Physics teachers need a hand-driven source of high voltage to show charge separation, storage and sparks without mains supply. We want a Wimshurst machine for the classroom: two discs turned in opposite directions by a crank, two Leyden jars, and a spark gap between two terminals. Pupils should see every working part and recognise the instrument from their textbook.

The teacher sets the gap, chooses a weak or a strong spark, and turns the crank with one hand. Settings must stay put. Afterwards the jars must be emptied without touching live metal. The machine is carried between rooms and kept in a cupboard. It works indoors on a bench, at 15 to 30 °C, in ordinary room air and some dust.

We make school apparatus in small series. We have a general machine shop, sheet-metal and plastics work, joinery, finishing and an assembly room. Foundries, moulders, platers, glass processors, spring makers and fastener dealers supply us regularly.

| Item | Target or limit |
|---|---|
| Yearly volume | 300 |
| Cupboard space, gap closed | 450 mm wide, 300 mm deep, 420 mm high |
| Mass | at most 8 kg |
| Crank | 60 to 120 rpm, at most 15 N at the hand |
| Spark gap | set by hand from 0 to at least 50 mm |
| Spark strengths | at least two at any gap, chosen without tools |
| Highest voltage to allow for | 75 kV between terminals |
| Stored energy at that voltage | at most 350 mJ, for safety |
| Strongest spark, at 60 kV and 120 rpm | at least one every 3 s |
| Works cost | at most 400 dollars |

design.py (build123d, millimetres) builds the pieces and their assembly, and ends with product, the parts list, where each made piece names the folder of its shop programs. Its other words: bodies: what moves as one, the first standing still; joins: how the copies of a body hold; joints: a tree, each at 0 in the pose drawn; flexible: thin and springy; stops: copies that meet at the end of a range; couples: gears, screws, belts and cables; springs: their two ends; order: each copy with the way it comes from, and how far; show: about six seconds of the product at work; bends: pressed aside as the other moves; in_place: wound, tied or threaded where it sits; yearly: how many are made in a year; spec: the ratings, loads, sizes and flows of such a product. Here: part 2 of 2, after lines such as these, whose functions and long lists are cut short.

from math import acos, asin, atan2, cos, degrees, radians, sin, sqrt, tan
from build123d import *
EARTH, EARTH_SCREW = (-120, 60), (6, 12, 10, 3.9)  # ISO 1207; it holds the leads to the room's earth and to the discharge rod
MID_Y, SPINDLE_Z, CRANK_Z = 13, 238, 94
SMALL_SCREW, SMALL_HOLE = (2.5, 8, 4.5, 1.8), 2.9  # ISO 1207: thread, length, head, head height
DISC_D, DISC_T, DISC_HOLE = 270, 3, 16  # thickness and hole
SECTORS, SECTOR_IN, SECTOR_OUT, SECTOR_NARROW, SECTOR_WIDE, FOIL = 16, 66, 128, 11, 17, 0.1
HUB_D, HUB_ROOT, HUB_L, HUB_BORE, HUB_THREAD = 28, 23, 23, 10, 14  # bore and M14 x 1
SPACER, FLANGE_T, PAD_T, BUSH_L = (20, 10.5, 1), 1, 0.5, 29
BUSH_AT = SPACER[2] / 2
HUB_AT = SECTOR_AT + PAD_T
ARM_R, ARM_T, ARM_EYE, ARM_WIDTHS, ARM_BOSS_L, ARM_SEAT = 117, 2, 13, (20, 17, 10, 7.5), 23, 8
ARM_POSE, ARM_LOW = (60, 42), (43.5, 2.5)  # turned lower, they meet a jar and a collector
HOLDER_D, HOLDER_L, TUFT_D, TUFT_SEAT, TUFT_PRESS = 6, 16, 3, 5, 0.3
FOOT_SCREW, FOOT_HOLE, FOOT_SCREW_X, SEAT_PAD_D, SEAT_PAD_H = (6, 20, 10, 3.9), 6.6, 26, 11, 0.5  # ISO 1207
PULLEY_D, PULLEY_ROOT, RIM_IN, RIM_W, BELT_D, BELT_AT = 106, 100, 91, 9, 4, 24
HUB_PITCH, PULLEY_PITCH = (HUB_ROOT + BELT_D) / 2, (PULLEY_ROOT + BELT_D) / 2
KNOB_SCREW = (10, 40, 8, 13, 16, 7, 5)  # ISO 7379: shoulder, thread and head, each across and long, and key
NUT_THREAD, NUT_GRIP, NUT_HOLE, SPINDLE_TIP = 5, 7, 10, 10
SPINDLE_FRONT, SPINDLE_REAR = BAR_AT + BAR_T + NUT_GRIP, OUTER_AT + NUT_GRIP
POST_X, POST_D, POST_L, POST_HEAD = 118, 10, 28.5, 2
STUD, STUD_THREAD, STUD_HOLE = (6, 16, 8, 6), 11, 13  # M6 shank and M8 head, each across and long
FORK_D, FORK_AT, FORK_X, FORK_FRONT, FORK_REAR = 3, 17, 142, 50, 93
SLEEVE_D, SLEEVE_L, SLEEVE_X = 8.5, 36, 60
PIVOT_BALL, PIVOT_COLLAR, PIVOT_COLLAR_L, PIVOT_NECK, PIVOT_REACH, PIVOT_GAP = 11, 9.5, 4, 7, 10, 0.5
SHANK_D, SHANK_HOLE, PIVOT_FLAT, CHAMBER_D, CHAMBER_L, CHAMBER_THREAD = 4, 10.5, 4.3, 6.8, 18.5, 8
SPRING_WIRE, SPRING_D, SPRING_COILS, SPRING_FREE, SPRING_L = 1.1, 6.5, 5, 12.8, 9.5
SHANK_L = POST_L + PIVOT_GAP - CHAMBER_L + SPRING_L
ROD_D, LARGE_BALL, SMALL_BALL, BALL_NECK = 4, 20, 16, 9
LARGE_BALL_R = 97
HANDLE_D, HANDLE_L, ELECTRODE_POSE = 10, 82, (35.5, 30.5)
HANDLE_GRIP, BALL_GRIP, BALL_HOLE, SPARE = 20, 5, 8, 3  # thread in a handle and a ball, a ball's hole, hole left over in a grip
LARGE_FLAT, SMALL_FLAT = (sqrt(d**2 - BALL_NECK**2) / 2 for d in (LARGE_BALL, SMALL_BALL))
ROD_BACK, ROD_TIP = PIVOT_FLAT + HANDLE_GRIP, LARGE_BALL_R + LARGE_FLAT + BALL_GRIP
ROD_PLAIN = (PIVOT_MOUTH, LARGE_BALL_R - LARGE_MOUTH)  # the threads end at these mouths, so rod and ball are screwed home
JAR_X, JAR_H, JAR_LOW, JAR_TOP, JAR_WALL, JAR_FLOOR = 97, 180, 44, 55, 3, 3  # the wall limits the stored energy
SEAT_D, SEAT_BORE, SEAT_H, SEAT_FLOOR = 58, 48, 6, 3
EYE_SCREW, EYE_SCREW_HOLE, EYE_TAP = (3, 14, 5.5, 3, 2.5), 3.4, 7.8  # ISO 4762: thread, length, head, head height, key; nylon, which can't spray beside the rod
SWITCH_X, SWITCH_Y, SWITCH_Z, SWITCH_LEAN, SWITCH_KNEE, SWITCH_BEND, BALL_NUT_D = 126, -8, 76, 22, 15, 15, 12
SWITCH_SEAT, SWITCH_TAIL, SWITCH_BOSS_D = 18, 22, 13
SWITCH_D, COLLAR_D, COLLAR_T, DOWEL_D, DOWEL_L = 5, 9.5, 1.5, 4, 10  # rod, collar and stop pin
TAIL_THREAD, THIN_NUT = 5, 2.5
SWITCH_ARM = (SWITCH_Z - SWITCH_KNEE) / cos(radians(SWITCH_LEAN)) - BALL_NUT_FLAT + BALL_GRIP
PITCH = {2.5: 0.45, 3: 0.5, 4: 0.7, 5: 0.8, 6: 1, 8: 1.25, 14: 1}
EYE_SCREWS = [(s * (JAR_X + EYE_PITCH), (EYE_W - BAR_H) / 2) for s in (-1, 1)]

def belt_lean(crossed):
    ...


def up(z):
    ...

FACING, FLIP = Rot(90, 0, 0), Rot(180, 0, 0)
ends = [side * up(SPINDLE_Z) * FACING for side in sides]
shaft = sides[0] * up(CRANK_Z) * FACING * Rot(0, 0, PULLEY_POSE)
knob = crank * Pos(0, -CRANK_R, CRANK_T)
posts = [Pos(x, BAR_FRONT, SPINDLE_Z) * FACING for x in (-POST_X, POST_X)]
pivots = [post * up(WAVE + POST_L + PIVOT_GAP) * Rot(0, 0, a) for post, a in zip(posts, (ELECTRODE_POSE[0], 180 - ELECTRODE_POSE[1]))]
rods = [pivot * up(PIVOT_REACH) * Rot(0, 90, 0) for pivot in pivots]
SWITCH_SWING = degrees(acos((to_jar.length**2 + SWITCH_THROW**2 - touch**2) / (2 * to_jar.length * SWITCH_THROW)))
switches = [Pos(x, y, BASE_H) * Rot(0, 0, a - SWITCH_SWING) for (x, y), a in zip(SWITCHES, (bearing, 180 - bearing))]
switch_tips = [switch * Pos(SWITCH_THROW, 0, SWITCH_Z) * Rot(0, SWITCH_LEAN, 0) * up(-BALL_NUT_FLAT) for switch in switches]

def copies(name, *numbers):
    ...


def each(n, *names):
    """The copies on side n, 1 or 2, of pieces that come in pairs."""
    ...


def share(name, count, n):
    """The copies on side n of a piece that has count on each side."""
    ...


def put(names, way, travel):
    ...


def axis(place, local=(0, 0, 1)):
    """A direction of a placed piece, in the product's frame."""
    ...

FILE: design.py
def made(material, finish, *names, **more):
    return {name: {"folder": name.lower().replace(" ", "_"), "material": material, "finish": finish, "threads": THREADS.get(name, []), **more} for name in names}


def thread(d, start, end, male=True):
    """A metric thread between two points, or between two heights on the piece's axis."""
    start, end = (p if isinstance(p, tuple) else (0, 0, p) for p in (start, end))
    return {"male": male, "d": d, "pitch": PITCH[d], "from": start, "to": end}

def rotor_steps(n, out):
    pads, back = share("Disc washer", 2, n), [-v for v in out]
    return {"group": f"rotor {n}", "steps": [
        {"put": [f"Glass disc-{n}"]}, put(share("Sector", SECTORS, n), out, 10), put(pads[:1], back, 10), put(pads[1:], out, 10),
        put([f"Hub bush-{n}"], back, 40), put([f"Hub-{n}"], out, 40)]}


def neutralizer_steps(n, out):
    back = [-v for v in out]
    return {"group": f"neutralizer {n}", "steps": [
        {"put": [f"Neutralizer-{n}"]}, put(share("Brush holder", 2, n), back, 10), put(share("Brush screw", 2, n), out, 15), put(share("Brush", 2, n), back, 15)]}


def switch_steps(n):
    return [{"group": f"switch {n}", "steps": [
        {"put": [f"Band switch-{n}"]}, put([f"Switch pivot-{n}"], BELOW, 15), put([f"Ball nut-{n}"], axis(switch_tips[n - 1]), 15)]},
        put([f"@switch {n}"], ABOVE, 30), put([f"Switch spring-{n}"], BELOW, 25), put([f"Switch nut-{n}"], BELOW, 25)]

def jar_steps(n):
    """A forked rammer presses the lower plug home before the upper one goes on. The jar stands in its seat before the bar goes on."""
    return [{"group": f"jar rod {n}", "steps": [
                {"put": [f"Jar rod-{n}"]}, *[put([c], BELOW, 100) for c in each(n, "Upper contact spring", "Lower plug", "Lower contact spring")]]},
            {"group": f"jar {n}", "steps": [
                {"put": [f"Jar-{n}"]}, put(each(n, "Short lining", "Tall lining"), ABOVE, 200), {"put": each(n, "Short band", "Tall band"), "in_place": "wound"},
                put([f"@jar rod {n}"], ABOVE, 200), *[put([c], ABOVE, 100) for c in each(n, "Upper plug", "Lid")]]},
            {"put": [f"@jar {n}"], "path": [[0, 0, SEAT_H - SEAT_FLOOR + 0.25], [0, -120, 0]]}]


def terminal_steps(n, out):
    along = axis(rods[n - 1])
    inward, back = [-v for v in out], [-v for v in along]
    return [{"group": f"collector {n}", "steps": [
                {"put": [f"Collector-{n}"]}, put([f"Collector post-{n}"], inward, 90), put(share("Collector comb", 2, n), ABOVE, 10),
                put([f"Collector sleeve-{n}"], inward, 20), put([f"Jar link-{n}"], BEFORE, 20)]},
            put([f"@collector {n}"], out, 150), put([f"Post spring-{n}"], BEFORE, 10), put([f"Stud-{n}"], BEFORE, 25),
            {"group": f"post {n}", "steps": [
                {"put": [f"Electrode post-{n}"]}, put([f"Electrode pivot-{n}"], BEFORE, 25),
                *[put([c], BEHIND, 25) for c in each(n, "Electrode spring", "Pivot washer", "Pivot screw")]]},
            put([f"@post {n}"], BEFORE, 15),
            put([f"Electrode rod-{n}"], along, 35), put([f"Large ball-{n}"], along, 30), put([f"Small ball-{n}"], along, 10), put([f"Handle-{n}"], back, 25)]


def joint(name, place, on="frame", **more):
    """Turns about the z axis of a place."""
    return {"name": name, "type": "hinge", "on": on, "moves": name, "at": list(place.position), "axis": axis(place), **more}


ABOVE, BELOW, BEFORE, BEHIND = [0, 0, 1], [0, 0, -1], [0, -1, 0], [0, 1, 0]
FACES, HANDS = ((1, "front"), (2, "rear")), ((1, "left"), (2, "right"))
ARM_HIGH = [degrees(acos((s * HUB_PITCH + (HOLDER_D + BELT_D) / 2) / ARM_R) - belt_lean(s < 0)) for s in (1, -1)]  # a brush holder meets the belt
switch_thread = [tuple(Vector(0, 0, SWITCH_KNEE) + Vector(0, 0, SWITCH_ARM - v).rotate(Axis.Y, SWITCH_LEAN)) for v in (0, BALL_GRIP)]

THREADS = {
    "Spindle": [thread(NUT_THREAD, SPINDLE_FRONT, SPINDLE_FRONT - NUT_GRIP), thread(NUT_THREAD, -SPINDLE_REAR, NUT_GRIP - SPINDLE_REAR)],
    "Thumb nut": [thread(NUT_THREAD, 0, NUT_GRIP, False)],
    "Crossbar": [thread(EYE_SCREW[0], (x, y, 0), (x, y, EYE_TAP - 0.8), False) for x, y in EYE_SCREWS],
    "Hub bush": [thread(HUB_THREAD, BUSH_L, HUB_AT - BUSH_AT)],
    "Hub": [thread(HUB_THREAD, 0, HUB_L, False)],
    "Stud": [thread(STUD[0], -STUD[1], STUD_THREAD - STUD[1]), thread(STUD[2], STUD[3], 0)],
    "Electrode post": [thread(STUD[2], 0, CHAMBER_THREAD, False)],
    "Collector post": [thread(STUD[0], 0, STUD_HOLE - 2, False)],
    "Electrode pivot": [thread(SMALL_SCREW[0], -SHANK_L, SHANK_HOLE - SHANK_L - 1, False),
                        thread(ROD_D, (-PIVOT_FLAT, 0, PIVOT_REACH), (PIVOT_BALL / 2, 0, PIVOT_REACH), False)],
    "Collector": [thread(FORK_D, (FORK_FRONT, -FORK_AT, 0), (SLEEVE_X, -FORK_AT, 0))],
    "Collector sleeve": [thread(FORK_D, 0, SLEEVE_X - FORK_FRONT, False)],
    "Electrode rod": [thread(ROD_D, -ROD_BACK, ROD_PLAIN[0]), thread(ROD_D, ROD_TIP, ROD_PLAIN[1])],
    "Handle": [thread(ROD_D, 0, HANDLE_GRIP, False)],
    "Large ball": [thread(ROD_D, 0, 2 * LARGE_FLAT, False)],
    "Small ball": [thread(ROD_D, 0, BALL_GRIP, False)],
    "Band switch": [thread(SWITCH_D, *switch_thread)],
    "Switch pivot": [thread(SWITCH_D, -SWITCH_TAIL, TAIL_THREAD - SWITCH_TAIL)],
    "Ball nut": [thread(SWITCH_D, 0, BALL_HOLE - 1.5, False)],
}
BALLS_MEET = degrees(acos((POST_X - SMALL_BALL / 2) / (LARGE_BALL_R + LARGE_FLAT + SMALL_FLAT)))

product = {
    "name": "Wimshurst machine",
    "yearly": 300,
    "pieces": {
        **made("cast iron", "black paint", "Base"),
        **made("cast iron", "#6f705a paint", "Front upright", "Rear upright"),
        **made("cast iron", "#7b7774 paint", "Pulley"),
        **made("mild steel S235", "#6f705a paint", "Neutralizer", "Crank"),
        **made("free-cutting steel 11SMnPb30", "blackened steel", "Spindle", "Crankshaft"),
        **made("brass C360", "nickel", "Thumb nut", "Hub", "Collector post", "Electrode post", "Electrode pivot",
               "Large ball", "Small ball", "Ball nut", "Switch pivot"),
        **made("brass C360", "brass", "Hub bush", "Brush holder", "Stud", "Jar rod"),
        **made("brass C260", "nickel", "Collector", "Collector comb", "Band switch"),
        **made("steel C45", "nickel", "Electrode rod"),  # bright drawn
        **made("spring steel", "blackened steel", "Electrode spring"),
        **made("PVC", "#33262a plastic", "Crossbar"),
        **made("PVC", "#857e7a plastic", "Lid"),
        **made("PVC", "black plastic", "Handle", "Collector sleeve", "Shaft sleeve"),
        **made("aluminium 6061-T6", "aluminium", "Jar seat"),
        **made("aluminium 1050-H14", "aluminium", "Sector"),
        **made("phosphor bronze", "bronze", "Lower contact spring", "Upper contact spring", "Jar link", flexible=True),
        **made("cork", "cork", "Lower plug", "Upper plug"),
        **made("card", "#c9a46a plastic", "Disc washer"),
        **made("beech", "beech", "Crank grip"),
        **made("PVC", "#33262a plastic", "Rod eye"),
        "Glass disc": {"bought": "glass disc 270 x 3, 16 mm hole, edges ground, then toughened", "material": "glass", "finish": "clear", "grams": 428},
        "Jar": {"bought": f"borosilicate glass jar 55 x 180, tapered, wall {JAR_WALL}", "material": "glass", "finish": "clear", "grams": 184},
        **{name: {"bought": f"self-adhesive aluminium foil tape {FOIL}, slit to {width}, one turn", "material": "aluminium", "finish": "aluminium", "grams": width / 25}
           for name, width in (("Short band", 40), ("Tall band", 65), ("Short lining", 29), ("Tall lining", 65))},
        "Open belt": {"bought": "round belt cord 4, polyurethane, 480 long", "material": "rubber", "finish": "black rubber", "grams": 8},
        "Crossed belt": {"bought": "round belt cord 4, polyurethane, 500 long", "material": "rubber", "finish": "black rubber", "grams": 8},
        "Brush": {"bought": "copper tinsel brush, 3 mm ferrule, strands 13 long", "material": "copper", "finish": "copper", "grams": 0.5, "flexible": True},
        "Spacer": {"bought": "phenolic washer 10.5 x 20 x 1", "material": "phenolic laminate", "finish": "#8a4a32 plastic", "grams": 0.3},
        "Foot screw": {"bought": "slotted cheese screw ISO 1207 M6 x 20, brass", "material": "brass", "finish": "brass", "grams": 6, "threads": [thread(6, 0, -FOOT_SCREW[1])]},
        "Earth screw": {"bought": "slotted cheese screw ISO 1207 M6 x 12, brass", "material": "brass", "finish": "brass", "grams": 5, "threads": [thread(6, 0, -EARTH_SCREW[1])]},
        **{name: {"bought": "slotted cheese screw ISO 1207 M2.5 x 8", "material": "steel", "finish": "blackened steel", "grams": 0.5, "threads": [thread(2.5, 0, -SMALL_SCREW[1])]}
           for name in ("Brush screw", "Pivot screw")},
        "Grip screw": {"bought": "shoulder screw ISO 7379 10 x 40, M8", "material": "steel", "finish": "blackened steel", "grams": 40, "threads": [thread(8, 0, -KNOB_SCREW[3])]},
        "Eye screw": {"bought": "socket cap screw ISO 4762 M3 x 14, nylon", "material": "PA6", "finish": "black plastic", "grams": 0.2, "threads": [thread(3, 0, -EYE_SCREW[1])]},
        "Thrust washer": {"bought": "support washer DIN 988 8 x 14 x 1.2", "material": "steel", "finish": "blackened steel", "grams": 1},
        "Stop pin": {"bought": "ISO2338 4x10"},
        "Set screw": {"bought": "ISO4026 M4x6"},
        "Seat screw": {"bought": "ISO10642 M3x8"},
        "Grip washer": {"bought": "ISO7089 M8"},
        "Pivot washer": {"bought": "ISO7089 M2.5"},
        "Neutralizer spring": {"bought": "DIN137 M8"},
        "Post spring": {"bought": "DIN137 M6"},
        "Switch spring": {"bought": "DIN137 M5"},
        "Switch nut": {"bought": "ISO4035 M5"},
    },
    "bodies": {
        "frame": ["Base-1"],
        "crank": ["Crankshaft-1", "Shaft sleeve-1", "Crank-1", "Grip washer-1", "Grip screw-1", *copies("Pulley", 1, 2), *copies("Set screw", 1, 2, 3)],
        "grip": ["Crank grip-1"],
        **{f"{face} disc": each(n, "Hub bush", "Hub", "Glass disc") + share("Disc washer", 2, n) + share("Sector", SECTORS, n) for n, face in FACES},
        **{f"{face} neutralizer": [f"Neutralizer-{n}", *(c for name in ("Brush holder", "Brush", "Brush screw") for c in share(name, 2, n))] for n, face in FACES},
        **{f"{hand} electrode": each(n, "Electrode pivot", "Pivot washer", "Pivot screw", "Electrode rod", "Large ball", "Small ball", "Handle") for n, hand in HANDS},
        **{f"{hand} switch": each(n, "Band switch", "Ball nut", "Switch pivot", "Switch nut") for n, hand in HANDS},
    },
    "joins": [
        *[join for n in (1, 2) for join in (
            *[[c, f"Glass disc-{n}", "glue"] for c in share("Sector", SECTORS, n) + share("Disc washer", 2, n)],  # shellac
            *[[pad, c, "glue"] for pad, c in zip(share("Disc washer", 2, n), each(n, "Hub bush", "Hub"))],
            *[[c, f"Jar-{n}", "glue"] for c in each(n, "Short band", "Tall band", "Short lining", "Tall lining")],
            *[[c, f"Collector-{n}", "solder"] for c in share("Collector comb", 2, n) + [f"Collector post-{n}"]],  # soft solder
            *[[c, f"Jar rod-{n}", "solder"] for c in each(n, "Lower contact spring", "Upper contact spring")],
            each(n, "Jar link", "Collector post") + ["solder"],
            each(n, "Switch pivot", "Band switch") + ["solder"],
            each(n, "Handle", "Electrode rod") + ["glue"],  # epoxy
            [f"Stop pin-{n}", "Base-1", "press"],
            each(n, "Lower plug", "Short lining") + ["press"],
            each(n, "Upper plug", "Tall lining") + ["press"],
            *[[c, f"Jar rod-{n}", "press"] for c in each(n, "Lower plug", "Upper plug")],
            each(n, "Jar", "Jar seat") + ["rests"],
            each(n, "Lid", "Jar") + ["rests"])],
        *[each(n, "Brush", "Brush holder") + ["solder"] for n in (1, 2, 3, 4)],
        *[each(n, *pair) + ["glue"] for n in (1, 2) for pair in (
            ("Hub", "Hub bush"), ("Set screw", "Pulley"), ("Stud", "Collector post"), ("Stud", "Electrode post"), ("Pivot screw", "Electrode pivot"),
            ("Large ball", "Electrode rod"), ("Small ball", "Electrode rod"), ("Electrode rod", "Electrode pivot"),
            ("Ball nut", "Band switch"), ("Switch nut", "Switch pivot"))],
        *[each(n, "Brush screw", "Brush holder") + ["glue"] for n in (1, 2, 3, 4)],
        *[[c, "Crank-1", "glue"] for c in ("Set screw-3", "Grip screw-1")],
    ],
    "joints": [
        joint("crank", shaft, holds_by="hand"),
        joint("grip", knob, on="crank"),
        *[joint(f"{face} disc", ends[0]) for n, face in FACES],
        *[joint(f"{face} neutralizer", ends[n - 1], range=[a[n - 1] - ARM_POSE[n - 1] for a in (ARM_LOW, ARM_HIGH)], holds_by=each(n, "Neutralizer spring", "Neutralizer")) for n, face in FACES],
        *[joint(f"{hand} electrode", posts[n - 1], holds_by=each(n, "Electrode post", "Electrode pivot")) for n, hand in HANDS],
        *[joint(f"{hand} switch", switches[n - 1] * FLIP, range=[0, 360 - 2 * SWITCH_SWING], holds_by=each(n, "Switch spring", "Switch nut")) for n, hand in HANDS],
    ],
    "stops": [stop for n, hand in HANDS for stop in (
        *[{"joint": f"{hand} switch", "at": at, "between": each(n, "Switch pivot", "Stop pin")} for at in (0, 360 - 2 * SWITCH_SWING)],
        {"joint": f"{hand} switch", "at": 0, "between": each(n, "Ball nut", "Tall band")})],
    "springs": [{"copy": f"Electrode spring-{n}", "from": ["frame", list((pivots[n - 1] * up(SPRING_L - SHANK_L)).position)],
                 "to": [f"{hand} electrode", list((pivots[n - 1] * up(-SHANK_L)).position)]} for n, hand in HANDS],
    "bends": [],
    "couples": [
        {"follows": "front disc", "drive": "crank", "between": ["Hub-1", "Pulley-1"], "belt": "Open belt-1"},
        {"follows": "rear disc", "drive": "crank", "between": ["Hub-2", "Pulley-2"], "belt": "Crossed belt-1", "crossed": True},
    ],
    "order": [
        {"put": ["Base-1"]}, put(copies("Stop pin", 1, 2), ABOVE, 15),
        put(copies("Jar seat", 1, 2), ABOVE, 20), put(copies("Seat screw", 1, 2), ABOVE, 20), *switch_steps(1), *switch_steps(2),
        put(["Front upright-1"], ABOVE, 20), put(copies("Foot screw", 1, 2), ABOVE, 25),
        rotor_steps(1, BEFORE), rotor_steps(2, BEHIND), neutralizer_steps(1, BEFORE), neutralizer_steps(2, BEHIND),
        {"group": "spindle", "steps": [
            {"put": ["Spindle-1"]}, *[put([c], BEFORE, 60) for c in ("Thrust washer-1", "@neutralizer 1", "Neutralizer spring-1")]]},
        put(["@spindle"], BEHIND, 60),
        {"group": "drive", "steps": [{"put": ["Crankshaft-1"]}, put(["Pulley-1"], BEFORE, 50), put(["Set screw-1"], axis(shaft, (0, 1, 0)), 12), put(["Shaft sleeve-1"], BEHIND, 120)]},
        put(["@drive"], BEHIND, 30),
        *[put([c], BEHIND, 120) for c in ("@rotor 1", "Spacer-1", "@rotor 2", "Pulley-2")], put(["Set screw-2"], axis(shaft, (0, 1, 0)), 12),
        {"put": ["Open belt-1", "Crossed belt-1"], "in_place": "threaded"},
        *[put([c], BEHIND, 60) for c in ("Thrust washer-2", "@neutralizer 2", "Neutralizer spring-2")],
        put(["Rear upright-1"], BEHIND, 50), put(copies("Foot screw", 3, 4), ABOVE, 25), put(["Thumb nut-2"], BEHIND, 20),
        put(["Crank-1"], BEHIND, 20), put(["Set screw-3"], axis(shaft, (0, 1, 0)), 12),
        put(["Grip washer-1"], BEHIND, 10), put(["Crank grip-1"], BEHIND, 20), put(["Grip screw-1"], BEHIND, 55),
        *jar_steps(1), *jar_steps(2),
        put(["Crossbar-1"], BEFORE, 30), put(["Thumb nut-1"], BEFORE, 20),
        put(copies("Rod eye", 1, 2), ABOVE, 20), put(copies("Eye screw", 1, 2), BEHIND, 20),
        *terminal_steps(1, [-1, 0, 0]), *terminal_steps(2, [1, 0, 0]),
        put(["Earth screw-1"], ABOVE, 20),
    ],
    "spec": {"size": [None, None, SPINDLE_Z + DISC_D / 2], "grams": 7000,
             "work": [{"drive": "crank", "by": "hand", "out": "front disc", "travel": round(360 * PULLEY_PITCH / HUB_PITCH), "newtons": 15}]},
    "show": [
        {"move": {"left electrode": -10, "right electrode": 5}, "seconds": 0.8},
        {"move": {"crank": 720}, "seconds": 3.5, "steady": True},
        {"move": {"left electrode": BALLS_MEET - ELECTRODE_POSE[0], "right electrode": ELECTRODE_POSE[1] - BALLS_MEET}, "seconds": 1},
    ],
}
